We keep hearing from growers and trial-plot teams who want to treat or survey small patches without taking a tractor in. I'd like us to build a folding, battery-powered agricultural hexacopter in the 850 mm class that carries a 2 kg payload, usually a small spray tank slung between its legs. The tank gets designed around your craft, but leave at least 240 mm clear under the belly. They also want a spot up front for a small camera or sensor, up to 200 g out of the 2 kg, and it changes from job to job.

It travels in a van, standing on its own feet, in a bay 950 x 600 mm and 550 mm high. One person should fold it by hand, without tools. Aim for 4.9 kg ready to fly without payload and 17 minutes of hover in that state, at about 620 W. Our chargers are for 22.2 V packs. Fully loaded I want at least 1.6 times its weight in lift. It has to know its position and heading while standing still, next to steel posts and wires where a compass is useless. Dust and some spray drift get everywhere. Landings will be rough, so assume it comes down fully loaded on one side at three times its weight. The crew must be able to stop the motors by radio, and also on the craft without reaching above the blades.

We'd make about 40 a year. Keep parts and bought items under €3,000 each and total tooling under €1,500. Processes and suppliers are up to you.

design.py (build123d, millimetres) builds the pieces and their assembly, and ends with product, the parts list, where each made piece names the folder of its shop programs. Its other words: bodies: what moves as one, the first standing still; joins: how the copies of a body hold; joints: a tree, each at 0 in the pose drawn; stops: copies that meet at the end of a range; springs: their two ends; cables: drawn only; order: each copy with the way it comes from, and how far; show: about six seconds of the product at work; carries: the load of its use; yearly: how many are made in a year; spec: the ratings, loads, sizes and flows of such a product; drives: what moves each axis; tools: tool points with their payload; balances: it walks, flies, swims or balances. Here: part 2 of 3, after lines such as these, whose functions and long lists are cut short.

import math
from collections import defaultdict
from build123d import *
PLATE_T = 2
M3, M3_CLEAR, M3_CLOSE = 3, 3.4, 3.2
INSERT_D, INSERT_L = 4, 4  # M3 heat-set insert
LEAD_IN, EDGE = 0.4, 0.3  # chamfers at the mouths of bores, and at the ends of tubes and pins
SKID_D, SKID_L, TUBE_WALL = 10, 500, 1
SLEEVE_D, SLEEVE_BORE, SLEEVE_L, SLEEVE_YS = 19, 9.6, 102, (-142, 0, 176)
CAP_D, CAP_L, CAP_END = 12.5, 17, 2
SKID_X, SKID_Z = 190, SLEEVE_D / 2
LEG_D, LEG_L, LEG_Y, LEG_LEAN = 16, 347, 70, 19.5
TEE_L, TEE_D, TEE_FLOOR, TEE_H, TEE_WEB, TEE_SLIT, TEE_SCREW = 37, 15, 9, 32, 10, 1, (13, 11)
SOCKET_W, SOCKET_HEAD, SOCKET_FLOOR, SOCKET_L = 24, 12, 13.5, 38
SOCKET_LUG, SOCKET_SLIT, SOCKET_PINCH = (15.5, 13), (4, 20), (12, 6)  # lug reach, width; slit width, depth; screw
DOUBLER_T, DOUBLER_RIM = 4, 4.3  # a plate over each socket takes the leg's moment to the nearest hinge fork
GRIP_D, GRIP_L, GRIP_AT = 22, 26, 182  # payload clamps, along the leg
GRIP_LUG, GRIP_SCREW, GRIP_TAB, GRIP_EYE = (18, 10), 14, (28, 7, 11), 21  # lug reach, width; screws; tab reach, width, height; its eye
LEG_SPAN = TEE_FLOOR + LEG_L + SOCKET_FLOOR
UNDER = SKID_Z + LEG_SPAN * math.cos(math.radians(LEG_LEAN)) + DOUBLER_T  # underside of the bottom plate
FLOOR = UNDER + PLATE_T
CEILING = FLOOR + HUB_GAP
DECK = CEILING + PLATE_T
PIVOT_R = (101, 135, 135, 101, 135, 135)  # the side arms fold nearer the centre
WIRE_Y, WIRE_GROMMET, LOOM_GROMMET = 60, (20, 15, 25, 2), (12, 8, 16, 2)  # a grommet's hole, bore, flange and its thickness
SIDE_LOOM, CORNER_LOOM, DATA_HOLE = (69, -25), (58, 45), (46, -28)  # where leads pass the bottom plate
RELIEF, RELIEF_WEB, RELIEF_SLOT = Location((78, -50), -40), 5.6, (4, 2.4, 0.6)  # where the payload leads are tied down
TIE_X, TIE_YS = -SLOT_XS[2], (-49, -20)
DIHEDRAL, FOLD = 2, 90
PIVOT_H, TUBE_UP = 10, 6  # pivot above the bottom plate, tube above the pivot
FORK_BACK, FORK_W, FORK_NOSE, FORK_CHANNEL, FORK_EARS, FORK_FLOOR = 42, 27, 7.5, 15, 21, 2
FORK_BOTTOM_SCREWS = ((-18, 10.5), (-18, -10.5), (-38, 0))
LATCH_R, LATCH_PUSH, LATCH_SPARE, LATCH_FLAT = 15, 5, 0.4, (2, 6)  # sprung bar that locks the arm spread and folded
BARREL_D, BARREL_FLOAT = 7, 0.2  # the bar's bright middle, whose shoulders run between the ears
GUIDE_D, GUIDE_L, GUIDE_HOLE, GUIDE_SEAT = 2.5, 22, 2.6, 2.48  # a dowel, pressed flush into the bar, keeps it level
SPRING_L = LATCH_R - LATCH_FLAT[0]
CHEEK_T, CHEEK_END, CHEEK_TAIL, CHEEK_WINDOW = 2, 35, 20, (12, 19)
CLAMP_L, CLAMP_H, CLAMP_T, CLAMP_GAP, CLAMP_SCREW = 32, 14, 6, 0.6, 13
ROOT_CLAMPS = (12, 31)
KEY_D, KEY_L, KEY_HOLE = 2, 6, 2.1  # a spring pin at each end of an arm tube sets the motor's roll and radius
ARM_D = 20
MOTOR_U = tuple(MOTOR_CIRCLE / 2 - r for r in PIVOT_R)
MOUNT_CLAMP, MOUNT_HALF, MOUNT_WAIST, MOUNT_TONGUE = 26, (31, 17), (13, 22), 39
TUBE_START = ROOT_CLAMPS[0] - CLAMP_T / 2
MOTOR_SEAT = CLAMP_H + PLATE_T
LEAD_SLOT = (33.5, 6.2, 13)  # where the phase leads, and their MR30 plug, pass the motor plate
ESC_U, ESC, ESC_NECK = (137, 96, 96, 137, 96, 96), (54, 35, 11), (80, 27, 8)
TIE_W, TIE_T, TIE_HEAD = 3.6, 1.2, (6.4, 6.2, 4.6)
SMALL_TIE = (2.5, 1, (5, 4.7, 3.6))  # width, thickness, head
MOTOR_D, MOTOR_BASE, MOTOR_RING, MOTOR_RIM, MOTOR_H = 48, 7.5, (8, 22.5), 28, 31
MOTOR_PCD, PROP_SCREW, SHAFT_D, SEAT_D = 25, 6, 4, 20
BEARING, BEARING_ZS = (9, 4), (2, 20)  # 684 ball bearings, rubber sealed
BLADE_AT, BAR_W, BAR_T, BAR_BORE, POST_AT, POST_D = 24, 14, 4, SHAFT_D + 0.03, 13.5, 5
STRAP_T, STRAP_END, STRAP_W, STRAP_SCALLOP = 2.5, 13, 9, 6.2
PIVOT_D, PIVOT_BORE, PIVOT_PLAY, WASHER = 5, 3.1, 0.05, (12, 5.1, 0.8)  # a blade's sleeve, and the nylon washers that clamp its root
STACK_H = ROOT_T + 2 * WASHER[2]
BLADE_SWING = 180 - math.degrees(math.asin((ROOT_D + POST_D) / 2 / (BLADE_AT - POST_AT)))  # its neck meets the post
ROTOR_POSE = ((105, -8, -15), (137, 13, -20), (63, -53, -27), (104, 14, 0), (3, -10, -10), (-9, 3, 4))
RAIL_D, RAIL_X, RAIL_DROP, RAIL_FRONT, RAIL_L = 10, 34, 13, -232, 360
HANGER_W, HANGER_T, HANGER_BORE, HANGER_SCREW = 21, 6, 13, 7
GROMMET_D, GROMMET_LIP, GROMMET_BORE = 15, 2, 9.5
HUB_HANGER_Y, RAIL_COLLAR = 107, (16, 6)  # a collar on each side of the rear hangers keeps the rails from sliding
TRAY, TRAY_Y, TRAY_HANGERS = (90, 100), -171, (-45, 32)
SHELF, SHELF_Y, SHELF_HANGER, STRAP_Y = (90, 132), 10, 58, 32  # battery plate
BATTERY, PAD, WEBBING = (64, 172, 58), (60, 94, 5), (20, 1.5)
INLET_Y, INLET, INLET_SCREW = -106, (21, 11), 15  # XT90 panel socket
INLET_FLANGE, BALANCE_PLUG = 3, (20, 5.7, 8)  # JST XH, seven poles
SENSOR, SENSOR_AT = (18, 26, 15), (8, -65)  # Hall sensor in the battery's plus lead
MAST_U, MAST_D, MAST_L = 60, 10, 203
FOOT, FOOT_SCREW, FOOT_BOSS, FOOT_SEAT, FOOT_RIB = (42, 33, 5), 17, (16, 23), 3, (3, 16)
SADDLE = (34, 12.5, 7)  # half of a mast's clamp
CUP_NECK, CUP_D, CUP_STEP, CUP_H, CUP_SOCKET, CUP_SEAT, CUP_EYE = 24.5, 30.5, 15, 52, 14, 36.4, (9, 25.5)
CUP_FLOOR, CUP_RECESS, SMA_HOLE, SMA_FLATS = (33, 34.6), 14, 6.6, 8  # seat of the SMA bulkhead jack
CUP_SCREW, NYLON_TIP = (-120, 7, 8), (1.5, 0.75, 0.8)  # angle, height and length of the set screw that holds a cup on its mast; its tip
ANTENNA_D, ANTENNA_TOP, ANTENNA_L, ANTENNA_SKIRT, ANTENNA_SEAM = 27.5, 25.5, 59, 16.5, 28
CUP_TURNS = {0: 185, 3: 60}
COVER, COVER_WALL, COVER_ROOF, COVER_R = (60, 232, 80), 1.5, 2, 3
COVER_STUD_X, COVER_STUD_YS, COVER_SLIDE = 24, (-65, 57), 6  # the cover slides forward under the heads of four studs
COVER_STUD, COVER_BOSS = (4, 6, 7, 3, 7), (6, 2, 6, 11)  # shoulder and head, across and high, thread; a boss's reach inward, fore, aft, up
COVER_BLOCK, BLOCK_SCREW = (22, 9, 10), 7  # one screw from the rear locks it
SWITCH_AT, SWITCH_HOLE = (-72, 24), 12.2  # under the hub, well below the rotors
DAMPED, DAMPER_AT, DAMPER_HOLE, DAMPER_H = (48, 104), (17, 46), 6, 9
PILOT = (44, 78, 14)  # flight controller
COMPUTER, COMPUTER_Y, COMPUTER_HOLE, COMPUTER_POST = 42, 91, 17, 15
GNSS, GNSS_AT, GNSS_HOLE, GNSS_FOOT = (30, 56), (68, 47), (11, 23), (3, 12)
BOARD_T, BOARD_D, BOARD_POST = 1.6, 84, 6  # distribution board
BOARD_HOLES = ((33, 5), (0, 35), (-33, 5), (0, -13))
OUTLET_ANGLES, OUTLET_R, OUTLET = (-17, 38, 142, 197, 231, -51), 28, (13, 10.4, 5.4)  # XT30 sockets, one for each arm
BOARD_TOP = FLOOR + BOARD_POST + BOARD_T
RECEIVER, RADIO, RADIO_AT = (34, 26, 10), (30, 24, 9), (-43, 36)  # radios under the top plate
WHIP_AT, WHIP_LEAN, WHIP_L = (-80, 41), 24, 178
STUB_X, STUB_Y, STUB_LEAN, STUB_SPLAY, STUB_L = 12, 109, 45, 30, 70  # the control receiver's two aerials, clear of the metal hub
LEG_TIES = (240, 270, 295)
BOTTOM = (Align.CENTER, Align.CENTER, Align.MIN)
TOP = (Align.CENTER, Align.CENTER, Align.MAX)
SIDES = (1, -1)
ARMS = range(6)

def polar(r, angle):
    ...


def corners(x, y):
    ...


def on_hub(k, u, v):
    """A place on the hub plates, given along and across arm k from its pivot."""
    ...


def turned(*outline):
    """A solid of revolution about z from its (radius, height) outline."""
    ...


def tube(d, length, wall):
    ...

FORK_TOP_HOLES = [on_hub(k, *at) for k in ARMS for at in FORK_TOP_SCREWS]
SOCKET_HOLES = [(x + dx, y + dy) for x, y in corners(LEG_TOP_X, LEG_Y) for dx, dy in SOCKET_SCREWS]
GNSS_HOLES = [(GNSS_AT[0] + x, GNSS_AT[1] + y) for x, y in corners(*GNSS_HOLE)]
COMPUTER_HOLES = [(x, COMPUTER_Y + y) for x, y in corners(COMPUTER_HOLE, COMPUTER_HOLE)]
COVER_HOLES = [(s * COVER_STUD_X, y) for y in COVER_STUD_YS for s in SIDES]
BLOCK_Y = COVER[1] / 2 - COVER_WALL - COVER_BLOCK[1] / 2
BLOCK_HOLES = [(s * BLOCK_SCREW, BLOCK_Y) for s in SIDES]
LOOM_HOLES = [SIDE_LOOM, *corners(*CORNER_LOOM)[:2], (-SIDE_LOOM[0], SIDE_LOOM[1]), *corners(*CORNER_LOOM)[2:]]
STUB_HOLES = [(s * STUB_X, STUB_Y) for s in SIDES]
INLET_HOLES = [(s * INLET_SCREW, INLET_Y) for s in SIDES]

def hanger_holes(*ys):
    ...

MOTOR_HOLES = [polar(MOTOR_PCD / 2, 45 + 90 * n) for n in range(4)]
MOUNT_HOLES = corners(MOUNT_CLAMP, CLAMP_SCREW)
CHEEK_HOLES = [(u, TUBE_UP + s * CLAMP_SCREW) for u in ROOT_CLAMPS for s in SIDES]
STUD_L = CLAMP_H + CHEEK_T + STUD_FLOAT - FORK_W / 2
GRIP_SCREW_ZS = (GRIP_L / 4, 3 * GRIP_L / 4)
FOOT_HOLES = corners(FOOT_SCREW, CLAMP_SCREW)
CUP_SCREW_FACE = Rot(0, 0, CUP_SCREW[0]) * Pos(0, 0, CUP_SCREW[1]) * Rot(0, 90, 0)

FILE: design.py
# ---------------------------------------------------------------- other bought parts


def screw(length, head_d, head_h, crown, key):
    with BuildPart() as piece:
        add(turned((0, -length), (1.15, -length), (M3 / 2, 0.35 - length), (M3 / 2, 0), (head_d / 2, 0), (head_d / 2, head_h - crown[1]), (crown[0] / 2, head_h), (0, head_h)))
        with BuildSketch(Plane.XY.offset(head_h)):
            RegularPolygon(key / 2, 6, major_radius=False)
        extrude(amount=-0.55 * head_h, mode=Mode.SUBTRACT)
    return piece.part


def make_cap_screw(length):
    return screw(length, 5.5, 3, (5, 0.3), 2.5)


def make_button_screw(length):
    return screw(length, 5.7, 1.65, (3, 1.2), 2)


def make_standoff(length):
    with BuildPart() as piece:
        with BuildSketch():
            RegularPolygon(5.5 / 2, 6, major_radius=False)
            Circle(M3 / 2, mode=Mode.SUBTRACT)
        extrude(amount=length)
    return piece.part


def make_nut():
    return make_standoff(2.4)


def make_lock_nut():
    with BuildPart() as nut:
        add(make_nut())
        add(turned((M3 / 2, 2.4), (2.6, 2.4), (2.2, 4), (M3 / 2, 4)))
    return nut.part


def make_insert():
    return turned((M3 / 2, -INSERT_L), (INSERT_D / 2, -INSERT_L), (INSERT_D / 2, 0), (M3 / 2, 0))


def make_blade_washer():
    return tube(WASHER[0], WASHER[2], (WASHER[0] - WASHER[1]) / 2)


def make_set_screw():
    (d, out, sunk), length = NYLON_TIP, CUP_SCREW[2]
    with BuildPart() as piece:
        add(turned((0, out + sunk), (d / 2, out + sunk), (d / 2, out), (M3 / 2 - EDGE, out), (M3 / 2, out + EDGE), (M3 / 2, length - EDGE), (M3 / 2 - EDGE, length), (0, length)))
        with BuildSketch(Plane.XY.offset(length)):
            RegularPolygon(1.5 / 2, 6, major_radius=False)
        extrude(amount=-1.8, mode=Mode.SUBTRACT)
    return piece.part


def make_set_screw_tip():
    d, out, sunk = NYLON_TIP
    return turned((0, 0), (d / 2, 0), (d / 2, out + sunk), (0, out + sunk))


def make_cover_stud():
    d, length, head_d, head_h, shank = COVER_STUD
    with BuildPart() as stud:
        add(turned((0, -shank), (1.2, -shank), (M3 / 2, EDGE - shank), (M3 / 2, -1.5), (1.1, -1.5), (1.1, 0), (d / 2, 0), (d / 2, length), (head_d / 2, length),
                   (head_d / 2, length + head_h - EDGE), (head_d / 2 - EDGE, length + head_h), (0, length + head_h)))
        with BuildSketch(Plane.XY.offset(length + head_h)):
            RegularPolygon(1, 6, major_radius=False)
        extrude(amount=-1.5, mode=Mode.SUBTRACT)
    return stud.part


def make_tube_pin():
    with BuildPart() as pin:
        Cylinder(KEY_D / 2, KEY_L, align=TOP)
        chamfer(pin.edges().filter_by(GeomType.CIRCLE), 0.2)
        Hole(KEY_D / 2 - 0.4)
        Box(0.24, KEY_D, KEY_L, align=(Align.CENTER, Align.MAX, Align.MAX), mode=Mode.SUBTRACT)
    return pin.part


def make_board_spacer():
    return tube(6, BOARD_POST, (6 - M3_CLOSE) / 2)


def make_guide_pin():
    r = GUIDE_D / 2
    return turned((0, 0), (r - 0.25, 0), (r, 0.25), (r, GUIDE_L - 0.25), (r - 0.25, GUIDE_L), (0, GUIDE_L))


def make_skid_cap():
    r = CAP_D / 2
    return turned((0, CAP_END), (0, 0), (SKID_D / 2 - 0.1, 0), (SKID_D / 2 - 0.1, CAP_END - CAP_L), (r, CAP_END - CAP_L), (r, CAP_END - 1.5), (r - 1.5, CAP_END))


def make_rail_grommet():
    r, waist, half, bore = GROMMET_D / 2, HANGER_BORE / 2, HANGER_T / 2, GROMMET_BORE / 2
    lip = [(waist, half), (r, half), (r, half + 1), (r - 1, half + GROMMET_LIP), (bore, half + GROMMET_LIP)]
    return turned(*lip, *[(x, -z) for x, z in lip[::-1]])


def make_wire_grommet(hole, bore, flange, lip):
    with BuildPart() as grommet:
        with Locations((0, 0, lip / 2), (0, 0, -PLATE_T - lip / 2)):
            Cylinder(flange / 2, lip)
        fillet(grommet.edges(), 0.4 * lip)
        Cylinder(hole / 2, PLATE_T, align=TOP)
        Hole(bore / 2)
        fillet([rim for rim in grommet.edges().filter_by(GeomType.CIRCLE) if abs(rim.radius - bore / 2) < 0.01], 0.2 * lip)
    return grommet.part


def make_damper():
    waist, half = DAMPER_HOLE / 2, DAMPER_H / 2
    end = [(5.5, 1.5), (4.2, half), (waist, half), (waist, half + PLATE_T), (4.2, half + PLATE_T), (3.6, half + PLATE_T + 1.5), (1.5, half + PLATE_T + 1.5), (1.5, half - 1), (4, 1)]
    return turned(*end, *[(x, -z) for x, z in end[::-1]])


def block(size, r, align=BOTTOM):
    with BuildPart() as piece:
        Box(*size, align=align)
        fillet(piece.edges(), r)
    return piece.part


PHASE_PLUG, PHASE_BACK = (12, 5.4, 10), 72  # MR30 pair, and how far inboard of the motor it hangs in its six leads
ESC_MID = -ARM_D / 2 - ESC[2] / 2


def make_speed_controller():
    with BuildPart() as esc:
        add(block(ESC, 3, Align.CENTER))
        add(block(ESC_NECK, 2.5, Align.CENTER))
    return esc.part


def cable_tie(bundle, head, width=TIE_W, thick=TIE_T, lock=TIE_HEAD):
    """A tie drawn tight round the outline of a bundle, with its head at a place and angle on that outline."""
    with BuildPart() as tie:
        with BuildSketch():
            add(bundle)
            offset(amount=thick)
            add(bundle, mode=Mode.SUBTRACT)
        extrude(amount=width / 2, both=True)
        with Locations(head):
            Box(lock[2], *lock[:2], align=(Align.MIN, Align.CENTER, Align.CENTER))
    return tie.part


def wrapped(r, half, near, far, corner):
    """The outline round a tube of radius r and a flat package that lies against it, from near to far along -y."""
    centre = (half - corner, -near - corner)
    lean = math.degrees(math.atan2(centre[1], centre[0]) + math.acos((r - corner) / math.hypot(*centre)))
    on_tube, (dx, dy) = polar(r, lean), polar(corner, lean)
    with BuildSketch() as outline:
        Circle(r)
        with Locations((0, -(near + far) / 2)):
            RectangleRounded(2 * half, far - near, corner)
        Polygon(on_tube, (-on_tube[0], on_tube[1]), (-centre[0] - dx, centre[1] + dy), (centre[0] + dx, centre[1] + dy), align=None)
    return outline.sketch


def make_arm_tie():
    return cable_tie(wrapped(ARM_D / 2, ESC[1] / 2, ARM_D / 2, ARM_D / 2 + ESC[2], 3), Location(polar(ARM_D / 2, 45), 45))


def make_leg_tie():
    return cable_tie(wrapped(LEG_D / 2, 4.2, LEG_D / 2, LEG_D / 2 + 4.2, 2), Location(polar(LEG_D / 2, 10), 10))


RECEIVER_SPAN = TIE_YS[1] - TIE_YS[0] - TIE_T


def make_receiver_tie():
    with BuildSketch() as bundle:
        Rectangle(RECEIVER_SPAN, RECEIVER[2] + PLATE_T)
    return cable_tie(bundle.sketch, Location((RECEIVER_SPAN / 2 - 2, (RECEIVER[2] + PLATE_T) / 2), 90))


RELIEF_H = PLATE_T + RELIEF_WEB / 2


def make_relief_tie():
    with BuildSketch() as bundle:
        Rectangle(RELIEF_WEB, RELIEF_H)
    return cable_tie(bundle.sketch, Location((0, RELIEF_H / 2), 90), *SMALL_TIE)


def make_loom_tie():
    """Drawn tight on an arm's three leads just above their grommet, it takes a pull off the plug."""
    with BuildSketch() as bundle:
        SlotOverall(6.4, 4.6)
    return cable_tie(bundle.sketch, Location((3.2, 0)), *SMALL_TIE)


def make_coil_tie():
    with BuildPart() as tie:
        with BuildSketch() as bundle:
            SlotOverall(13.4, 4.4)
        add(cable_tie(bundle.sketch, Location((3, 2.2), 90)))
        with Locations((3, 4.5, 0)):
            Box(22, TIE_T, 2.5, align=(Align.MIN, Align.CENTER, Align.CENTER))
    return tie.part


def make_battery():
    return block(BATTERY, 3, TOP)


def make_balance_plug():
    with BuildPart() as plug:
        Box(*BALANCE_PLUG, align=(Align.CENTER, Align.MAX, Align.MAX))
        with Locations((0, -BALANCE_PLUG[1] / 2, -BALANCE_PLUG[2])):
            with GridLocations(2.5, 1, 7, 1):
                Box(1.2, 1.2, 5, align=BOTTOM, mode=Mode.SUBTRACT)
    return plug.part


def make_current_sensor():
    return block(SENSOR, 2)


def make_battery_pad():
    with BuildPart() as pad:
        with BuildSketch():
            RectangleRounded(*PAD[:2], 4)
        extrude(amount=PAD[2])
    return pad.part


def make_battery_strap():
    with BuildPart() as strap:
        with BuildSketch() as loop:
            Rectangle(BATTERY[0], BATTERY[2] + PAD[2] + PLATE_T, align=(Align.CENTER, Align.MAX))
            fillet(loop.vertices().group_by(Axis.Y)[0], 3)
            inside = loop.sketch
            offset(amount=WEBBING[1])
            add(inside, mode=Mode.SUBTRACT)
        extrude(amount=WEBBING[0] / 2, both=True)
    return strap.part


SMA_D, SMA_PITCH, SMA_L, SMA_DEEP = 6.35, 25.4 / 36, 11, 7  # 1/4-36; a jack's thread, and the antenna's


def make_antenna():
    r, top, seam = ANTENNA_D / 2, ANTENNA_TOP / 2, ANTENNA_SEAM
    return turned((0, SMA_DEEP), (SMA_D / 2, SMA_DEEP), (SMA_D / 2, 0), (r, 0), (r, ANTENNA_SKIRT), (top + 0.3, ANTENNA_SKIRT + 0.7),
                  (top + 0.3, seam - 0.3), (top, seam), (top + 0.3, seam + 0.3), (top, ANTENNA_L - 1.5), (top - 0.5, ANTENNA_L - 0.5), (top - 1.5, ANTENNA_L), (0, ANTENNA_L))


def make_antenna_jack():
    with BuildPart() as jack:
        with BuildSketch():
            RegularPolygon(SMA_FLATS / 2, 6, major_radius=False)
        extrude(amount=-2)
        Cylinder(SMA_D / 2, SMA_L, align=BOTTOM)
        Cylinder(2, 10, align=TOP)
    return jack.part


def make_flight_controller():
    with BuildPart() as case:
        add(block(PILOT, 2))
        with Locations((0, -20, PILOT[2])):
            Box(22, 22, 2, align=BOTTOM)  # damped sensor block
        with Locations((0, 18, PILOT[2])):
            with GridLocations(13, 9, 3, 4):
                Box(10, 4.5, 3, align=TOP, mode=Mode.SUBTRACT)  # sockets
    return case.part


def make_computer():
    with BuildPart() as board:
        Box(COMPUTER, COMPUTER, BOARD_T, align=BOTTOM)
        with Locations(*corners(COMPUTER_HOLE, COMPUTER_HOLE)):
            Hole(M3_CLOSE / 2)
        with Locations((0, 0, BOARD_T)):
            Box(24, 26, 3, align=BOTTOM)
            with GridLocations(4.4, 1, 6, 1):
                Box(2, 26, 12, align=BOTTOM)  # heat sink
            with Locations((0, 3 - COMPUTER / 2)):
                Box(20, 6, 5, align=BOTTOM)
    return board.part


GNSS_JACKS = ((-4, 23), (4, 23))


def make_satellite_receiver():
    with BuildPart() as board:
        with BuildSketch():
            RectangleRounded(*GNSS, 2)
        extrude(amount=BOARD_T)
        with Locations(*corners(*GNSS_HOLE)):
            Hole(M3_CLOSE / 2)
        for at, size in (((-2, 6), (16, 21, 2.6)), ((0, -23), (11, 6, 4.2)), ((11, -8), (7, 9, 3.2)), ((-8, -12), (6, 6, 2)), ((11.5, 9), (5, 10, 4.2))):
            with Locations((*at, BOARD_T)):
                Box(*size, align=BOTTOM)
        with Locations(*GNSS_JACKS):
            Cylinder(2.2, 8, align=BOTTOM)
    return board.part


def make_radio_receiver():
    return block((RECEIVER[0], RECEIVER_SPAN, RECEIVER[2]), 0.5, TOP)


def make_telemetry_radio():
    return block(RADIO, 1.5, TOP)


def rod_aerial(lean, length, waist):
    with BuildPart() as aerial:
        add(turned((0, 9), (SMA_D / 2, 9), (SMA_D / 2, 0), (5, 0), (5, -12), (0, -12)))
        with Locations((0, 0, -12)):
            Sphere(5.4)
            with Locations(Rot(0, lean, 0)):
                add(turned((0, 0), (4.8, 0), (4.8, -waist), (3.8, -waist - 10), (3.5, 2 - length), (2, -length), (0, -length)))
    return aerial.part


def make_whip_aerial():
    return rod_aerial(WHIP_LEAN, WHIP_L, 95)


def make_control_aerial():
    return rod_aerial(STUB_LEAN, STUB_L, 20)


def hexagon_nut(flats, bore, thick):
    with BuildPart() as nut:
        with BuildSketch():
            RegularPolygon(flats / 2, 6, major_radius=False)
            Circle(bore / 2, mode=Mode.SUBTRACT)
        extrude(amount=thick)
    return nut.part


def make_aerial_nut():
    return hexagon_nut(SMA_FLATS, SMA_D, 2)


def make_safety_switch():
    with BuildPart() as switch:
        add(turned((0, 1.8), (4.5, 1.8), (4.5, 1.5), (6.2, 1.5), (7, 0.7), (7, 0), (6, 0), (6, -12), (5, -12), (5, -18), (0, -18)))
        with Locations((2.5, 0, -18), (-2.5, 0, -18)):
            Box(0.5, 2.2, 5, align=TOP)
    return switch.part


def make_switch_nut():
    return hexagon_nut(14, 12, 3)


def keyed(size, key):
    """An XT connector's outline along z, with its two keyed corners."""
    with BuildPart() as body:
        Box(*size, align=BOTTOM)
        chamfer(body.edges().filter_by(Axis.Z).group_by(Axis.X)[0], key)
        fillet(body.edges().filter_by(Axis.Z).group_by(Axis.X)[-1], 1.2)
    return body.part


def xt_plug(size, nose, key, under):
    with BuildPart() as plug:
        add(keyed(size, key))
        with Locations((0, 0, -nose)):
            add(keyed((size[0] - 2 - under, size[1] - 2 - under, nose), key - 0.6))
    return plug.part


ARM_PLUG_L, INLET_DOWN, INLET_UP, BATTERY_PLUG_L = 8, 8, 12, 12
PLUG_GRIP = 0.04  # a socket is so much tighter than its plug


def make_arm_plug(under=0.0):
    return xt_plug((*OUTLET[1:], ARM_PLUG_L), 5, 1.4, under)


def xt_socket(size, plug):
    with BuildPart() as socket:
        add(keyed(size, 1.4))
        with Locations((0, 0, size[2])):
            add(plug, mode=Mode.SUBTRACT)
    return socket.part


def make_arm_socket():
    return xt_socket((*OUTLET[1:], OUTLET[0]), make_arm_plug(PLUG_GRIP))


def make_phase_plug(under=0.0):
    return xt_plug(PHASE_PLUG, 5, 1.4, under)


def make_phase_socket():
    return xt_socket(PHASE_PLUG, make_phase_plug(PLUG_GRIP))


def make_battery_plug(under=0.0):
    return xt_plug((*INLET, BATTERY_PLUG_L), 8, 3, under)


def make_battery_socket():
    with BuildPart() as socket:
        with Locations((0, 0, -INLET_DOWN)):
            add(keyed((*INLET, INLET_DOWN + INLET_UP), 3))
            with Locations(Rot(180, 0, 0)):
                add(make_battery_plug(PLUG_GRIP), mode=Mode.SUBTRACT)
        with BuildSketch():  # flange on the bottom plate
            SlotOverall(2 * INLET_SCREW + 8, INLET[1] + 2)
            Rectangle(INLET[0] - 1, INLET[1] - 1, mode=Mode.SUBTRACT)
        extrude(amount=INLET_FLANGE)
        with Locations((INLET_SCREW, 0), (-INLET_SCREW, 0)):
            Hole(M3 / 2)
    return socket.part


def make_payload_plug():
    with BuildPart() as plug:
        add(keyed((16, 8.2, 16), 2.4))
        with Locations((3.6, 0), (-3.6, 0)):
            Cylinder(2.2, 8, align=BOTTOM, mode=Mode.SUBTRACT)
    return plug.part


def make_payload_plug_boot():
    with BuildPart() as boot:
        with BuildSketch(Plane.XY.offset(16)):
            RectangleRounded(16, 8.2, 2)
        with BuildSketch(Plane.XY.offset(38)):
            RectangleRounded(8, 4.6, 2)
        loft()
    return boot.part


def make_signal_plug():
    with BuildPart() as plug:
        add(block((18, 9, 20), 2))
        with GridLocations(4, 1, 4, 1):
            Box(1.6, 1.6, 5, align=TOP)
        with Locations((0, 0, 19)):
            Cone(4, 2.5, 9, align=BOTTOM)
    return plug.part


def make_usb_shell():
    with BuildPart() as shell:  # USB-A, 12 x 4.5
        Box(12, 4.5, 12, align=TOP)
        with Locations((0, 1, -3)):
            Box(11.4, 1.9, 9, align=TOP, mode=Mode.SUBTRACT)
    return shell.part


def make_usb_grip():
    with BuildPart() as grip:
        add(block((16, 8, 19), 1.5))
        with Locations((0, 0, 19)):
            Cone(3.2, 2.4, 8, align=BOTTOM)
    return grip.part


# ---------------------------------------------------------------- where each copy stands, and how it gets there
# Every screw in metal that has no lock nut takes medium thread locker.

PLACES, BODIES = defaultdict(list), defaultdict(list, frame=[])
JOINS, JOINTS, STOPS, SPRINGS, DRIVES, ORDER = [], [], [], [], [], []
UP, DOWN = (0, 0, 1), (0, 0, -1)
FLIP = Rot(180, 0, 0)


def point(frame, *at):
    return tuple((frame * Pos(*at)).position)


def way(frame, *along):
    return tuple((frame * Pos(*along)).position - frame.position)


def facing(at, z_dir, x_dir=None):
    return Location(Plane(at, x_dir=x_dir, z_dir=z_dir))


def copy(piece, frame, body="frame"):
    PLACES[piece].append(frame)
    BODIES[body].append(name := f"{piece}-{len(PLACES[piece])}")
    return name


def put(steps, names, come=None, travel=60, **words):
    """One step of the assembly: copies, or a group that was built aside."""
    names = [names] if isinstance(names, str) else list(names)
    steps.append({"put": names, **({"from": come, "travel": travel} if come else {}), **words})
    return names[0] if len(names) == 1 else names


def aside(name):
    ORDER.append({"group": name, "steps": []})
    return ORDER[-1]["steps"]


def drive(steps, piece, frame, holes, body="frame", travel=25):
    """Screws, nuts or inserts on a pattern of holes, from the side that the frame's z points to."""
    return put(steps, [copy(piece, frame * Pos(*at), body) for at in holes], way(frame, *UP), travel)


def hinge_frame(k):
    return Rot(0, 0, 60 * k) * Pos(PIVOT_R[k], 0, FLOOR + PIVOT_H)


def arm_frame(k):
    return hinge_frame(k) * Rot(0, -DIHEDRAL, 0) * Pos(0, 0, TUBE_UP)


def motor_frame(k):
    return arm_frame(k) * Pos(MOTOR_U[k], 0, MOTOR_SEAT)


def leg_frame(side, y):
    """On the skid's axis, with z up the leg and x outward."""
    return Pos(side * SKID_X, y, SKID_Z) * Rot(0, 0, 90 - 90 * side) * Rot(0, -LEG_LEAN, 0)


def outlet_frame(k):
    return Rot(0, 0, OUTLET_ANGLES[k]) * facing((OUTLET_R, 0, BOARD_TOP + OUTLET[2] / 2), (1, 0, 0), (0, 1, 0))


def loom_frame(k):
    """On the bottom plate, where an arm's leads pass it, with x the way that they come from their plug."""
    (x, y), (plug_x, plug_y) = LOOM_HOLES[k], polar(OUTLET_R + OUTLET[0] + 2 * ARM_PLUG_L, OUTLET_ANGLES[k])
    return Pos(x, y, FLOOR) * Rot(0, 0, math.degrees(math.atan2(y - plug_y, x - plug_x)))


def phase_frame(k):
    return arm_frame(k) * facing((MOTOR_U[k] - PHASE_BACK - PHASE_PLUG[2], 0, ESC_MID - 1), (1, 0, 0), (0, 1, 0))


def mast_frame(k):
    return arm_frame(k) * Pos(MAST_U, 0, SADDLE[1]) * Rot(0, 0, 60 * k)


def from_below(z):
    return Pos(0, 0, z) * FLIP


def flipped(holes):
    return [(x, -y) for x, y in holes]


def build_arm(k):
    n, hinge, arm, motor = k + 1, hinge_frame(k), arm_frame(k), motor_frame(k)
    body, latch, rotor = f"arm {n}", f"latch {n}", f"rotor {n}"
    out, across, up = way(arm, 1, 0, 0), way(arm, 0, 1, 0), way(arm, *UP)
    bell = motor * Rot(0, 0, ROTOR_POSE[k][0] - 60 * k)

    steps = aside(f"motor {n}")
    fixed = [copy(piece, motor, body) for piece in ("Motor base", "Motor stator", "Motor winding", "Motor boot")]
    fixed += [copy("Motor bearing", motor * Pos(0, 0, z), body) for z in BEARING_ZS]
    turning = [copy(piece, bell, rotor) for piece in ("Motor cap", "Motor ring", "Motor magnets", "Motor shaft")]
    put(steps, fixed + turning)
    put(steps, copy("Motor plate", motor * Pos(0, 0, -PLATE_T), body), way(arm, *DOWN))
    drive(steps, "Screw M3x6", motor * from_below(-PLATE_T), MOTOR_HOLES, body)

    steps = aside(latch)
    bar = put(steps, copy("Latch bar", hinge * Pos(0, 0, LATCH_R), latch))
    JOINS.append([put(steps, copy("Guide pin", hinge * Pos(0, 0, LATCH_R + BARREL_D / 2 - GUIDE_L), latch), UP), bar, "press"])

    # One hand holds the bar down on its spring until the first cheek is on; clamps, tube and second cheek are stacked on that cheek.
    # The four through screws are tightened with the arm spread and latched, and the root clamps against the fork's pads.
    steps = aside(f"arm {n}")
    fork = put(steps, copy("Hinge fork", hinge))
    for side in SIDES:
        JOINS.append([put(steps, copy("Pivot stud", hinge * facing((0, side * FORK_W / 2, 0), (0, side, 0))), way(arm, 0, side, 0), 20), fork, "press"])
    spring = put(steps, copy("Latch spring", hinge), UP)
    put(steps, f"@{latch}", UP)

    def fit_cheek(side):
        name = put(steps, copy("Hinge cheek", arm * Pos(0, side * (CLAMP_H + CHEEK_T / 2) + CHEEK_T / 2, -TUBE_UP) * Rot(90, 0, 0), body), way(arm, 0, side, 0))
        drive(steps, "Button screw M3x8", hinge * facing((0, side * (FORK_W / 2 + STUD_L), 0), (0, side, 0)), [(0, 0)])
        return name

    def fit_clamps(side):
        return put(steps, [copy("Tube clamp", arm * facing((u, 0, 0), (1, 0, 0), (0, 0, -side)), body) for u in ROOT_CLAMPS], across)

    cheek, (root, _) = fit_cheek(-1), fit_clamps(-1)
    boom = put(steps, copy("Short arm tube" if k % 3 else "Long arm tube", arm * facing((TUBE_START, 0, 0), (1, 0, 0), (0, 1, 0)), body), across)
    _, pinned = fit_clamps(1)
    JOINS.append([drive(steps, "Tube pin", arm * facing((ROOT_CLAMPS[1], CLAMP_H, 0), (0, 1, 0)), [(0, 0)], body), pinned, "press"])
    fit_cheek(1)
    heads = 1 if k in (2, 3, 4) else -1
    for piece, side in (("Screw M3x35", heads), ("Nut", -heads)):
        drive(steps, piece, arm * facing((0, side * (CLAMP_H + CHEEK_T), 0), (0, side, 0), (1, 0, 0)), [(u, w - TUBE_UP) for u, w in CHEEK_HOLES], body, 45)
    mounts = [put(steps, [copy("Tube clamp", arm * facing((MOTOR_U[k] + s * MOUNT_CLAMP, 0, 0), (1, 0, 0), (0, side, 0)), body) for s in SIDES], way(arm, 0, 0, side)) for side in SIDES]
    JOINS.append([drive(steps, "Tube pin", arm * Pos(MOTOR_U[k] - MOUNT_CLAMP, 0, -CLAMP_H) * FLIP, [(0, 0)], body), mounts[1][1], "press"])
    put(steps, f"@motor {n}", up)
    put(steps, copy("Mount plate", arm * Pos(MOTOR_U[k], 0, -MOTOR_SEAT), body), way(arm, *DOWN))
    drive(steps, "Screw M3x40", motor, MOUNT_HOLES, body, 45)
    drive(steps, "Lock nut", arm * Pos(MOTOR_U[k], 0, -MOTOR_SEAT) * FLIP, MOUNT_HOLES, body)
    esc = put(steps, copy("Speed controller", arm * Pos(ESC_U[k], 0, ESC_MID), body), way(arm, *DOWN))
    tie = put(steps, copy("Arm tie", arm * facing((ESC_U[k], 0, 0), (1, 0, 0), (0, 1, 0)), body), in_place="tied")
    socket = put(steps, copy("Phase socket", phase_frame(k), body), way(arm, *DOWN))
    plug = put(steps, copy("Phase plug", phase_frame(k) * Pos(0, 0, PHASE_PLUG[2]), body), out, 15)
    JOINS.extend([[tie, boom, "tie"], [tie, esc, "tie"], [plug, socket, "press"]])

    # To fold an arm, the hub bar is turned square to it, the blades are laid along it, its weight is taken in one hand, and the latch is pushed.
    square = (90 - ROTOR_POSE[k][0] + 60 * k + 90) % 180 - 90
    first = 1 if round((ROTOR_POSE[k][0] - 60 * k + square) / 90) % 4 == 1 else -1
    stowed = {rotor: square, f"blade {n}a": first * 90 - ROTOR_POSE[k][1], f"blade {n}b": -first * 90 - ROTOR_POSE[k][2]}
    JOINTS.extend([
        {"name": latch, "type": "slide", "on": "frame", "moves": latch, "at": point(hinge, 0, 0, LATCH_R), "axis": DOWN, "range": [0, LATCH_PUSH]},
        {"name": f"fold {n}", "type": "hinge", "on": "frame", "moves": body, "at": point(hinge, 0, 0, 0), "axis": across, "range": [0, FOLD],
         "after": {latch: LATCH_PUSH, **stowed}, "holds_by": [bar, cheek]},
        {"name": rotor, "type": "hinge", "on": body, "moves": rotor, "at": point(motor, 0, 0, 0), "axis": up}])
    STOPS.extend([{"joint": latch, "at": 0, "between": [bar, cheek]}, {"joint": latch, "at": LATCH_PUSH, "between": [bar, fork]},
                  {"joint": f"fold {n}", "at": 0, "between": [root, fork]}, {"joint": f"fold {n}", "at": FOLD, "between": [cheek, bar]}])
    SPRINGS.append({"copy": spring, "from": ["frame", point(hinge, 0, 0, 0)], "to": [latch, point(hinge, 0, 0, SPRING_L)]})
    # 320 rpm/V gives 0.03 N m/A, less 0.5 A at no load: 12 A rated, and 17.6 A peak, which the propeller draws at 6,000 rpm, full throttle
    DRIVES.append({"joint": rotor, "by": [fixed[1], turning[2]], "rated": 0.34, "peak": 0.51, "speed": 6000 * 6, "brake": False})
    return stowed


def build_propeller(k):
    """It comes assembled and balanced, each blade clamped between two washers. Two screws beside the shaft carry the torque."""
    n, rotor = k + 1, f"rotor {k + 1}"
    hub = motor_frame(k) * Rot(0, 0, ROTOR_POSE[k][0] - 60 * k) * Pos(0, 0, MOTOR_H)
    up, bar = way(hub, *UP), copy("Propeller bar", hub, rotor)
    parts = [bar, copy("Propeller strap", hub * Pos(0, 0, BAR_T + STACK_H), rotor)]
    for letter, turn, pose in zip("ab", (0, 180), ROTOR_POSE[k][1:]):
        name, pivot = f"blade {n}{letter}", hub * Rot(0, 0, turn) * Pos(BLADE_AT, 0, BAR_T)
        root = pivot * Pos(0, 0, STACK_H / 2)
        piece = copy("Left blade" if k % 2 else "Right blade", root * Rot(0, 0, pose), name)
        washers = [copy("Blade washer", pivot * Pos(0, 0, z), rotor) for z in (0, STACK_H - WASHER[2])]
        parts += [piece, *washers, copy("Blade sleeve", pivot, rotor), copy("Blade screw", pivot * Pos(0, 0, STACK_H + STRAP_T), rotor)]
        swing = [s * BLADE_SWING - pose for s in (-1, 1)]
        JOINTS.append({"name": name, "type": "hinge", "on": rotor, "moves": name, "at": point(root, 0, 0, 0), "axis": up, "range": swing, "holds_by": [washers[1], piece]})
        STOPS.extend({"joint": name, "at": at, "between": [piece, bar]} for at in swing)
    put(ORDER, parts, up)
    drive(ORDER, "Screw M3x8", hub * Pos(0, 0, BAR_T), [(0, s * PROP_SCREW) for s in SIDES], rotor)


def build_gear(side):
    """One skid with its two legs, which slides up into the sockets."""
    steps = aside(f"gear {side}")
    along = lambda y, d=1: facing((side * SKID_X, y, SKID_Z), (0, d, 0))
    skid = put(steps, copy("Skid", along(-SKID_L / 2)))
    sleeve = lambda y, d: JOINS.append([put(steps, copy("Skid sleeve", along(y - SLEEVE_L / 2)), (0, d, 0), SKID_L), skid, "press"])
    sleeve(SLEEVE_YS[1], 1)
    struts = {}
    for end in SIDES:
        leg = leg_frame(side, end * LEG_Y)
        up = way(leg, *UP)
        tee = put(steps, copy("Skid tee", leg), (0, end, 0), SKID_L / 2)
        strut = struts[end] = put(steps, copy("Leg strut", leg * Pos(0, 0, TEE_FLOOR)), up)
        grip_frame = leg * Pos(0, 0, GRIP_AT) * Rot(90 - 90 * side, 0, 0) * Pos(0, 0, -GRIP_L / 2)
        grip = put(steps, copy("Payload clamp", grip_frame), up, LEG_L)
        JOINS.extend([[tee, skid, "clamp"], [tee, strut, "clamp"], [grip, strut, "clamp"]])
        for owner, frame, holes in ((tee, leg, [(s * TEE_SCREW[0], TEE_SCREW[1]) for s in SIDES]), (grip, grip_frame, [(-GRIP_SCREW, z) for z in GRIP_SCREW_ZS])):
            far = frame * facing((-TEE_WEB / 2, 0, 0), (-1, 0, 0), (0, 1, 0))
            JOINS.extend([insert, owner, "press"] for insert in drive(steps, "Insert", far, flipped(holes), travel=10))
            drive(steps, "Screw M3x10", frame * facing((TEE_WEB / 2, 0, 0), (1, 0, 0), (0, 1, 0)), holes, travel=15)
        sleeve(SLEEVE_YS[1 + end], end)
        JOINS.append([put(steps, copy("Skid cap", along(end * SKID_L / 2, end)), (0, end, 0), 25), skid, "press"])
    return struts

def build_rails():
    """Both rails with their twelve hangers, pushed on from the rear, the foremost first."""
    steps, ys = aside("rails"), [(SHELF_Y + s * SHELF_HANGER, -1) for s in SIDES] + [(s * HUB_HANGER_Y, 1) for s in SIDES] + [(TRAY_Y + y, 1) for y in TRAY_HANGERS]
    rails = put(steps, [copy("Rail", facing((s * RAIL_X, RAIL_FRONT, UNDER - RAIL_DROP), (0, 1, 0))) for s in SIDES])
    for y, up in sorted(ys):
        for side, rail in zip(SIDES, rails):
            frame = facing((side * RAIL_X, y, UNDER - RAIL_DROP), (0, -up, 0), (1, 0, 0))
            hanger, grommet = copy("Rail hanger", frame), copy("Rail grommet", frame)
            ORDER.insert(0, {"group": hanger, "steps": [{"put": [hanger]}, {"put": [grommet], "from": way(frame, *UP), "travel": 15}]})
            collars = [copy("Rail collar", frame * Rot(0, turn, 0) * Pos(0, 0, HANGER_T / 2 + GROMMET_LIP)) for turn in (0, 180) if y == HUB_HANGER_Y]
            for name in (*collars[:1], "@" + hanger, *collars[1:]):
                put(steps, name, (0, 1, 0), RAIL_L)
            JOINS.extend([[grommet, rail, "press"], [grommet, hanger, "snap"], *([collar, rail, "glue"] for collar in collars)])
    put(steps, copy("Tray", Pos(0, TRAY_Y, UNDER)), UP)
    drive(steps, "Button screw M3x8", Pos(0, TRAY_Y, FLOOR), hanger_holes(*TRAY_HANGERS))


def build_mast(k):
    """The lead's plug goes straight down through cup, mast and foot on the bench; the cup comes off again by its set screw."""
    n, body, foot_frame = k + 1, f"arm {k + 1}", mast_frame(k)
    up, cup_frame = way(foot_frame, *UP), arm_frame(k) * Pos(MAST_U, 0, CUP_AT) * Rot(0, 0, CUP_TURNS[k])
    steps = aside(f"cup {n}")
    cup = put(steps, copy("Antenna cup", cup_frame, body))
    JOINS.append([drive(steps, "Insert", cup_frame * CUP_SCREW_FACE, [(0, 0, CUP_NECK / 2 - EDGE)], body, 10), cup, "press"])
    put(steps, copy("Antenna jack", cup_frame * Pos(0, 0, CUP_FLOOR[0]), body), way(cup_frame, *DOWN))
    put(steps, copy("Aerial nut", cup_frame * Pos(0, 0, CUP_FLOOR[1]), body), up)

    steps = aside(f"mast {n}")
    foot = put(steps, copy("Mast foot", foot_frame, body))
    JOINS.append([put(steps, copy("Mast", foot_frame * Pos(0, 0, FOOT_SEAT), body), up), foot, "glue"])
    if k == 3:
        JOINS.append([put(steps, copy("Mast collar", foot_frame * Pos(0, 0, FOOT_BOSS[1]), body), up, MAST_L + 10), foot, "glue"])
    put(steps, f"@cup {n}", up)
    seat = cup_frame * CUP_SCREW_FACE * Pos(0, 0, MAST_D / 2)
    put(steps, [copy(piece, seat, body) for piece in ("Set screw", "Set screw tip")], way(seat, *UP), 10)

    for side in SIDES:
        halves = [copy("Mast saddle", arm_frame(k) * facing((MAST_U + s * FOOT_SCREW, 0, 0), (1, 0, 0), (0, side, 0)), body) for s in SIDES]
        put(ORDER, halves, way(foot_frame, 0, 0, side), 40)
    put(ORDER, f"@mast {n}", up)
    drive(ORDER, "Button screw M3x35", foot_frame * Pos(0, 0, FOOT[2]), FOOT_HOLES, body, 45)
    drive(ORDER, "Lock nut", foot_frame * from_below(-2 * SADDLE[1]), FOOT_HOLES, body)
    put(ORDER, copy("Antenna", cup_frame * Pos(0, 0, CUP_FLOOR[0] + SMA_L - SMA_DEEP), body), up)  # it butts on the jack, clear of the cup's floor


CUP_AT = SADDLE[1] + FOOT_SEAT + MAST_L - CUP_SOCKET
PILOT_Z = DECK + DAMPER_H + PLATE_T
COMPUTER_Z, GNSS_Z = DECK + COMPUTER_POST, DECK + GNSS_FOOT[1]
SHELF_Z = UNDER - 2 * RAIL_DROP - PLATE_T
RECEIVER_AT = (TIE_X + 8, sum(TIE_YS) / 2)
SWITCH_FRAME = Pos(*SWITCH_AT, UNDER) * FLIP
BALANCE_FRAME = Pos(-19, SHELF_Y - BATTERY[1] / 2, SHELF_Z - 50)
BATTERY_PLUG_FRAME = Pos(0, INLET_Y, FLOOR - INLET_DOWN) * FLIP
USB_FRAME = facing((-14, -166, FLOOR + 12), (0.15, 0.55, 0.82), (0.97, -0.26, -0.003))
SIGNAL_PLUG_FRAME = Pos(-51, -152, UNDER - 48)
PAYLOAD_PLUG_FRAME = Pos(139, -130, UNDER - 177) * Rot(0, 0, 35)
COIL_AT, COIL_RS, COIL_Z = (-2, -107), (25, 29.5, 34), DECK + 3.4
FRONT_LEG = leg_frame(1, -LEG_Y)


def build_drone():
    stowed = [build_arm(k) for k in ARMS]
    struts = {side: build_gear(side) for side in SIDES}
    build_rails()

    steps = aside("cover block")
    cover_block = put(steps, copy("Cover block", Pos(0, BLOCK_Y, DECK)))
    lock = facing((0, BLOCK_Y + COVER_BLOCK[1] / 2, DECK + COVER_BLOCK[2] / 2), (0, 1, 0))
    inserts = [*drive(steps, "Insert", from_below(DECK), flipped(BLOCK_HOLES), travel=10), drive(steps, "Insert", lock, [(0, 0)], travel=10)]
    JOINS.extend([insert, cover_block, "press"] for insert in inserts)

    # The sockets, the battery's leads and their sensor are soldered on the bench; the board goes in, and comes out, with them.
    steps = aside("board")
    board = put(steps, copy("Power board", Pos(0, 0, BOARD_TOP - BOARD_T)))
    outlets = put(steps, [copy("Arm socket", outlet_frame(k)) for k in ARMS], UP)

    steps = aside("deck")
    top = put(steps, copy("Top plate", Pos(0, 0, CEILING)))
    JOINS.extend([grommet, top, "snap"] for grommet in drive(steps, "Wire grommet", Pos(0, 0, DECK), [(0, s * WIRE_Y) for s in SIDES]))
    drive(steps, "Cover stud", Pos(0, 0, DECK), COVER_HOLES)
    drive(steps, "Lock nut", from_below(CEILING), flipped(COVER_HOLES))
    put(steps, "@cover block", UP)
    drive(steps, "Screw M3x6", from_below(CEILING), flipped(BLOCK_HOLES))
    dampers = drive(steps, "Damper", Pos(0, 0, DECK + DAMPER_H / 2), corners(*DAMPER_AT))
    damped = put(steps, copy("Damper plate", Pos(0, 0, DECK + DAMPER_H)), UP)
    JOINS.extend([damper, plate, "snap"] for damper in dampers for plate in (top, damped))
    JOINS.append([put(steps, copy("Flight controller", Pos(0, 0, PILOT_Z)), UP), damped, "glue"])
    drive(steps, "Standoff M3x15", Pos(0, 0, DECK), COMPUTER_HOLES)
    drive(steps, "Screw M3x8", from_below(CEILING), flipped(COMPUTER_HOLES))
    put(steps, copy("Companion computer", Pos(0, COMPUTER_Y, COMPUTER_Z)), UP)
    drive(steps, "Screw M3x8", Pos(0, 0, COMPUTER_Z + BOARD_T), COMPUTER_HOLES)
    put(steps, copy("Receiver foot", Pos(*GNSS_AT, DECK)), UP)
    put(steps, copy("Satellite receiver", Pos(*GNSS_AT, GNSS_Z)), UP)
    drive(steps, "Button screw M3x20", Pos(0, 0, GNSS_Z + BOARD_T), GNSS_HOLES)
    drive(steps, "Lock nut", from_below(CEILING), flipped(GNSS_HOLES))
    JOINS.append([put(steps, copy("Telemetry radio", Pos(*RADIO_AT, CEILING)), DOWN), top, "glue"])
    receiver = put(steps, copy("Radio receiver", Pos(*RECEIVER_AT, CEILING)), DOWN)
    tie = put(steps, copy("Receiver tie", facing((TIE_X, RECEIVER_AT[1], DECK - (RECEIVER[2] + PLATE_T) / 2), (1, 0, 0), (0, 1, 0))), in_place="tied")
    JOINS.append([tie, receiver, "tie"])

    bottom = put(ORDER, copy("Bottom plate", Pos(0, 0, UNDER)))
    JOINS.extend([grommet, bottom, "snap"] for grommet in drive(ORDER, "Loom grommet", Pos(0, 0, FLOOR), [*LOOM_HOLES, DATA_HOLE]))
    put(ORDER, [copy("Leg doubler", Pos(0, 0, UNDER - DOUBLER_T / 2) * Rot(*turn) * Pos(0, 0, -DOUBLER_T / 2)) for turn in ((0, 0, 0), (0, 180, 0), (0, 0, 180), (180, 0, 0))], DOWN)
    sockets = {(side, end): leg_frame(side, end * LEG_Y) * Pos(0, 0, LEG_SPAN) for side in SIDES for end in SIDES}
    names = put(ORDER, [copy("Leg socket", frame) for frame in sockets.values()], DOWN)
    drive(ORDER, "Screw M3x12", Pos(0, 0, FLOOR), SOCKET_HOLES)
    drive(ORDER, "Safety switch", SWITCH_FRAME, [(0, 0)], travel=30)
    drive(ORDER, "Switch nut", Pos(0, 0, FLOOR), [SWITCH_AT], travel=30)
    drive(ORDER, "Board spacer", Pos(0, 0, FLOOR), BOARD_HOLES)
    put(ORDER, "@board", UP)
    drive(ORDER, "Button screw M3x14", Pos(0, 0, BOARD_TOP), BOARD_HOLES)
    drive(ORDER, "Lock nut", from_below(UNDER), flipped(BOARD_HOLES))
    relief = put(ORDER, copy("Relief tie", RELIEF * facing((0, 0, UNDER + RELIEF_H / 2), (1, 0, 0), (0, 1, 0))), in_place="tied")
    JOINS.append([relief, bottom, "tie"])
    for k, outlet in enumerate(outlets):
        plug = drive(ORDER, "Arm plug", outlet_frame(k) * Pos(0, 0, OUTLET[0]), [(0, 0)], travel=8)
        JOINS.extend([[outlet, board, "solder"], [plug, outlet, "press"]])
    JOINS.append([put(ORDER, copy("Current sensor", Pos(*SENSOR_AT, FLOOR)), UP), bottom, "glue"])
    inlet = put(ORDER, copy("Battery socket", Pos(0, INLET_Y, FLOOR)), UP)
    drive(ORDER, "Button screw M3x5", from_below(UNDER), flipped(INLET_HOLES))
    put(ORDER, copy("Whip aerial", Pos(*WHIP_AT, UNDER)), DOWN, 15)
    put(ORDER, [copy("Control aerial", Pos(*at, UNDER) * Rot(0, 0, -90 - side * STUB_SPLAY)) for side, at in zip(SIDES, STUB_HOLES)], DOWN, 15)
    drive(ORDER, "Aerial nut", Pos(0, 0, FLOOR), [WHIP_AT, *STUB_HOLES])
    for k in ARMS:
        put(ORDER, f"@arm {k + 1}", UP)
    for piece, z, arms in (("Screw M3x8", UNDER, (0, 3)), ("Screw M3x12", UNDER - DOUBLER_T, (1, 2, 4, 5))):
        drive(ORDER, piece, from_below(z), flipped([on_hub(k, *at) for k in arms for at in FORK_BOTTOM_SCREWS]))
    put(ORDER, [copy("Loom tie", loom_frame(k) * Pos(0, 0, LOOM_GROMMET[3] + SMALL_TIE[0] / 2) * Rot(0, 0, 90)) for k in ARMS], in_place="tied")
    put(ORDER, "@rails", DOWN)
    drive(ORDER, "Button screw M3x8", Pos(0, 0, FLOOR), hanger_holes(HUB_HANGER_Y, -HUB_HANGER_Y))
    put(ORDER, "@deck", UP)
    drive(ORDER, "Screw M3x8", Pos(0, 0, DECK), FORK_TOP_HOLES)
    put(ORDER, copy("Cover", Pos(0, 0, DECK)), path=[(0, COVER_SLIDE, 0), (0, 0, COVER[2])])
    drive(ORDER, "Screw M3x6", lock, [(0, 0, COVER_WALL)], travel=15)
    for side in SIDES:
        put(ORDER, f"@gear {side}", way(leg_frame(side, 0), *DOWN))
    for name, ((side, end), frame) in zip(names, sockets.items()):
        JOINS.append([name, struts[side][end], "clamp"])
        drive(ORDER, "Screw M3x14", frame * facing((-SOCKET_PINCH[0], SOCKET_LUG[1] / 2, SOCKET_PINCH[1] - SOCKET_L), (0, 1, 0)), [(0, 0)], travel=15)
    ties = put(ORDER, [copy("Leg tie", FRONT_LEG * Pos(0, 0, z) * Rot(0, 0, 135)) for z in LEG_TIES], in_place="tied")
    JOINS.extend([tie, struts[1][-1], "tie"] for tie in ties)
    shelf = put(ORDER, copy("Battery plate", Pos(0, SHELF_Y, SHELF_Z)), DOWN)
    drive(ORDER, "Button screw M3x8", Pos(0, SHELF_Y, 0) * from_below(SHELF_Z), hanger_holes(SHELF_HANGER, -SHELF_HANGER))
    JOINS.append([put(ORDER, copy("Battery pad", Pos(0, SHELF_Y, SHELF_Z - PAD[2])), DOWN), shelf, "glue"])
    for k in (0, 3):
        build_mast(k)
    for k in ARMS:
        build_propeller(k)
    battery, _ = put(ORDER, [copy("Battery", Pos(0, SHELF_Y, SHELF_Z - PAD[2])), copy("Balance plug", BALANCE_FRAME)], DOWN)
    straps = put(ORDER, [copy("Battery strap", Pos(0, SHELF_Y + s * STRAP_Y, SHELF_Z + PLATE_T) * Rot(90, 0, 0)) for s in SIDES], in_place="tied")
    JOINS.extend([strap, battery, "tie"] for strap in straps)  # closed by hook and loop
    JOINS.append([drive(ORDER, "Battery plug", BATTERY_PLUG_FRAME, [(0, 0)], travel=15), inlet, "press"])
    put(ORDER, [copy("USB shell", USB_FRAME), copy("USB grip", USB_FRAME)], UP)
    put(ORDER, copy("Signal plug", SIGNAL_PLUG_FRAME), DOWN)
    put(ORDER, [copy("Payload plug", PAYLOAD_PLUG_FRAME), copy("Payload plug boot", PAYLOAD_PLUG_FRAME)], DOWN)
    put(ORDER, copy("Coil tie", Pos(*COIL_AT, COIL_Z) * Rot(0, 0, -40) * Pos(COIL_RS[1], 0, 0) * Rot(90, 0, 0)), in_place="tied")
    return stowed


STOWED = build_drone()

# ---------------------------------------------------------------- wiring
# 22.2 V, 29 A in hover, 44 A with the payload and 117 A peak (6 x 17.6, 10 for the payload, 1 for the converter): battery -> 8 AWG
#   -> XT90 plug and socket (the hard isolator) -> current sensor -> power board.
#   Full throttle is scaled to 22.5 V on a fuller pack, and the flight controller holds the sensor's reading to 117 A.
#   As in all such aircraft the pack is bare and the arms are unfused, since a trip would be a fall. The flight controller
#   counts the charge and lands before the pack is flat; the charger watches each cell through the balance lead.
# 22.2 V, 17.6 A peak each: power board -> XT30 -> 14 AWG pair, tied above its grommet -> 40 A speed controller -> MR30 -> its motor's three phases.
# 22.2 V, 10 A fused: power board -> 16 AWG pair -> XT60 payload outlet.
# 5 V, 3 A: 2 A fuse and converter on the power board -> flight controller, with the pack's voltage; its ports feed the computer,
#   the current sensor, the satellite receiver, the radio receiver and the telemetry radio.
# Signals: six pulse leads from the flight controller to the speed controllers; one coaxial lead from each antenna and aerial.
# Stop: the safety switch under the hub and the radio's kill channel each take the pulses off all six speed controllers, at the flight
#   controller's output processor, which runs apart from its main one. A speed controller without pulses cuts its motor.
# The motors have no brakes or encoders: each controller reads and brakes its rotor through the phases.

CABLES = []
PLUS, MINUS, PHASE, COAX = "#c22a30 rubber", "black rubber", "#e0661e rubber", "#b9a48e plastic"


def lead(d, finish, *stops):
    """A cable through stops of (body, place) or (body, place, direction); elsewhere it flows from stop to stop."""
    places, through = [Vector(stop[1]) for stop in stops], []
    for n, (body, at, *heading) in enumerate(stops):
        flow = sum(((b - a).normalized() for a, b in zip(places[max(n - 1, 0):n + 1], places[max(n, 1):n + 2])), Vector())
        through.append([body, at, tuple((Vector(heading[0]) if heading else flow).normalized())])
    CABLES.append({"d": d, "finish": finish, "through": through})


def stop(body, frame, at, heading=None):
    return (body, point(frame, *at), way(frame, *heading)) if heading else (body, point(frame, *at))


def hub(x, y, z, heading=None):
    return stop("frame", Location(), (x, y, z), heading)


def wire_arm(k):
    body, arm, hinge, motor = f"arm {k + 1}", arm_frame(k), hinge_frame(k), arm_frame(k) * Pos(MOTOR_U[k], 0, 0)
    esc, out, back = arm * Pos(ESC_U[k], 0, ESC_MID), (1, 0, 0), (-1, 0, 0)
    for v in (-3.4, 0, 3.4):
        lead(3, PHASE, stop(body, motor, (LEAD_SLOT[0], v, MOTOR_SEAT), DOWN), stop(body, motor, (LEAD_SLOT[0] + 1.2, v, 11), (0.45, 0, -1)),
             stop(body, motor, (43, 1.1 * v, -9), DOWN), stop(body, motor, (20, 1.4 * v, -31), back), stop(body, motor, (-24, 1.4 * v, -27)),
             stop(body, phase_frame(k), (v, 0, 2 * PHASE_PLUG[2]), DOWN))
        lead(3, MINUS, stop(body, esc, (ESC_NECK[0] / 2, 1.6 * v, 0), out), stop(body, phase_frame(k), (v, 0, 0), UP))
    # The loom leaves the hub through a grommet and stays under the plate, so that folding only gives it slack.
    angle, gate, dive = OUTLET_ANGLES[k], loom_frame(k), Rot(0, 90, 0)
    side, pin = 1 if k in (2, 3, 5) else -1, (12, 8, -8, -12, -4, 4)[k]
    below = Pos(*LOOM_HOLES[k], UNDER) * Rot(0, 0, 60 * k + side * (43 if k % 3 else 0))
    course = [("frame", gate * Pos(-10.5, 0, 14)), ("frame", gate * Pos(0, 0, 3.5) * dive), ("frame", below * Pos(0, 0, -3) * dive)]
    if k % 3:  # round the leg
        course += [("frame", below * Pos(13, 0, -16) * Rot(0, 10, 0)), ("frame", hinge * Pos(-32, side * 49, -29) * Rot(0, 0, -side * 6) * Rot(0, 20, 0)),
                   (body, arm * Pos(35, side * 13, -22) * Rot(0, 0, -side * 60) * Rot(0, -5, 0))]
    else:
        course += [(body, arm * Pos(42, side * 8, -29) * Rot(0, 0, -side * 15) * Rot(0, 10, 0))]

    def loom(across, above):
        return [*[stop(on, frame, (0, across, above), out) for on, frame in course], stop(body, esc, (-ESC_NECK[0] / 2, 2 * across, above), out)]

    for pole, finish in ((-1, PLUS), (1, MINUS)):
        lead(3.2, finish, stop("frame", outlet_frame(k), (2.5 * pole, 0, OUTLET[0] + ARM_PLUG_L), UP), *loom(1.6 * pole, -0.7))
    over = polar(40, angle)
    lead(1.6, "#3a3a3a rubber", hub(pin, PILOT[1] / 2, PILOT_Z + 5, (0, 1, 0)), hub(0.45 * pin, WIRE_Y, DECK + 3, DOWN), hub(0.45 * pin, WIRE_Y, CEILING - 1, DOWN),
         hub(1.6 * pin, 46, FLOOR + 19), hub(0.6 * over[0], 0.6 * over[1] + 6, FLOOR + 19), *loom(0, 1.4))
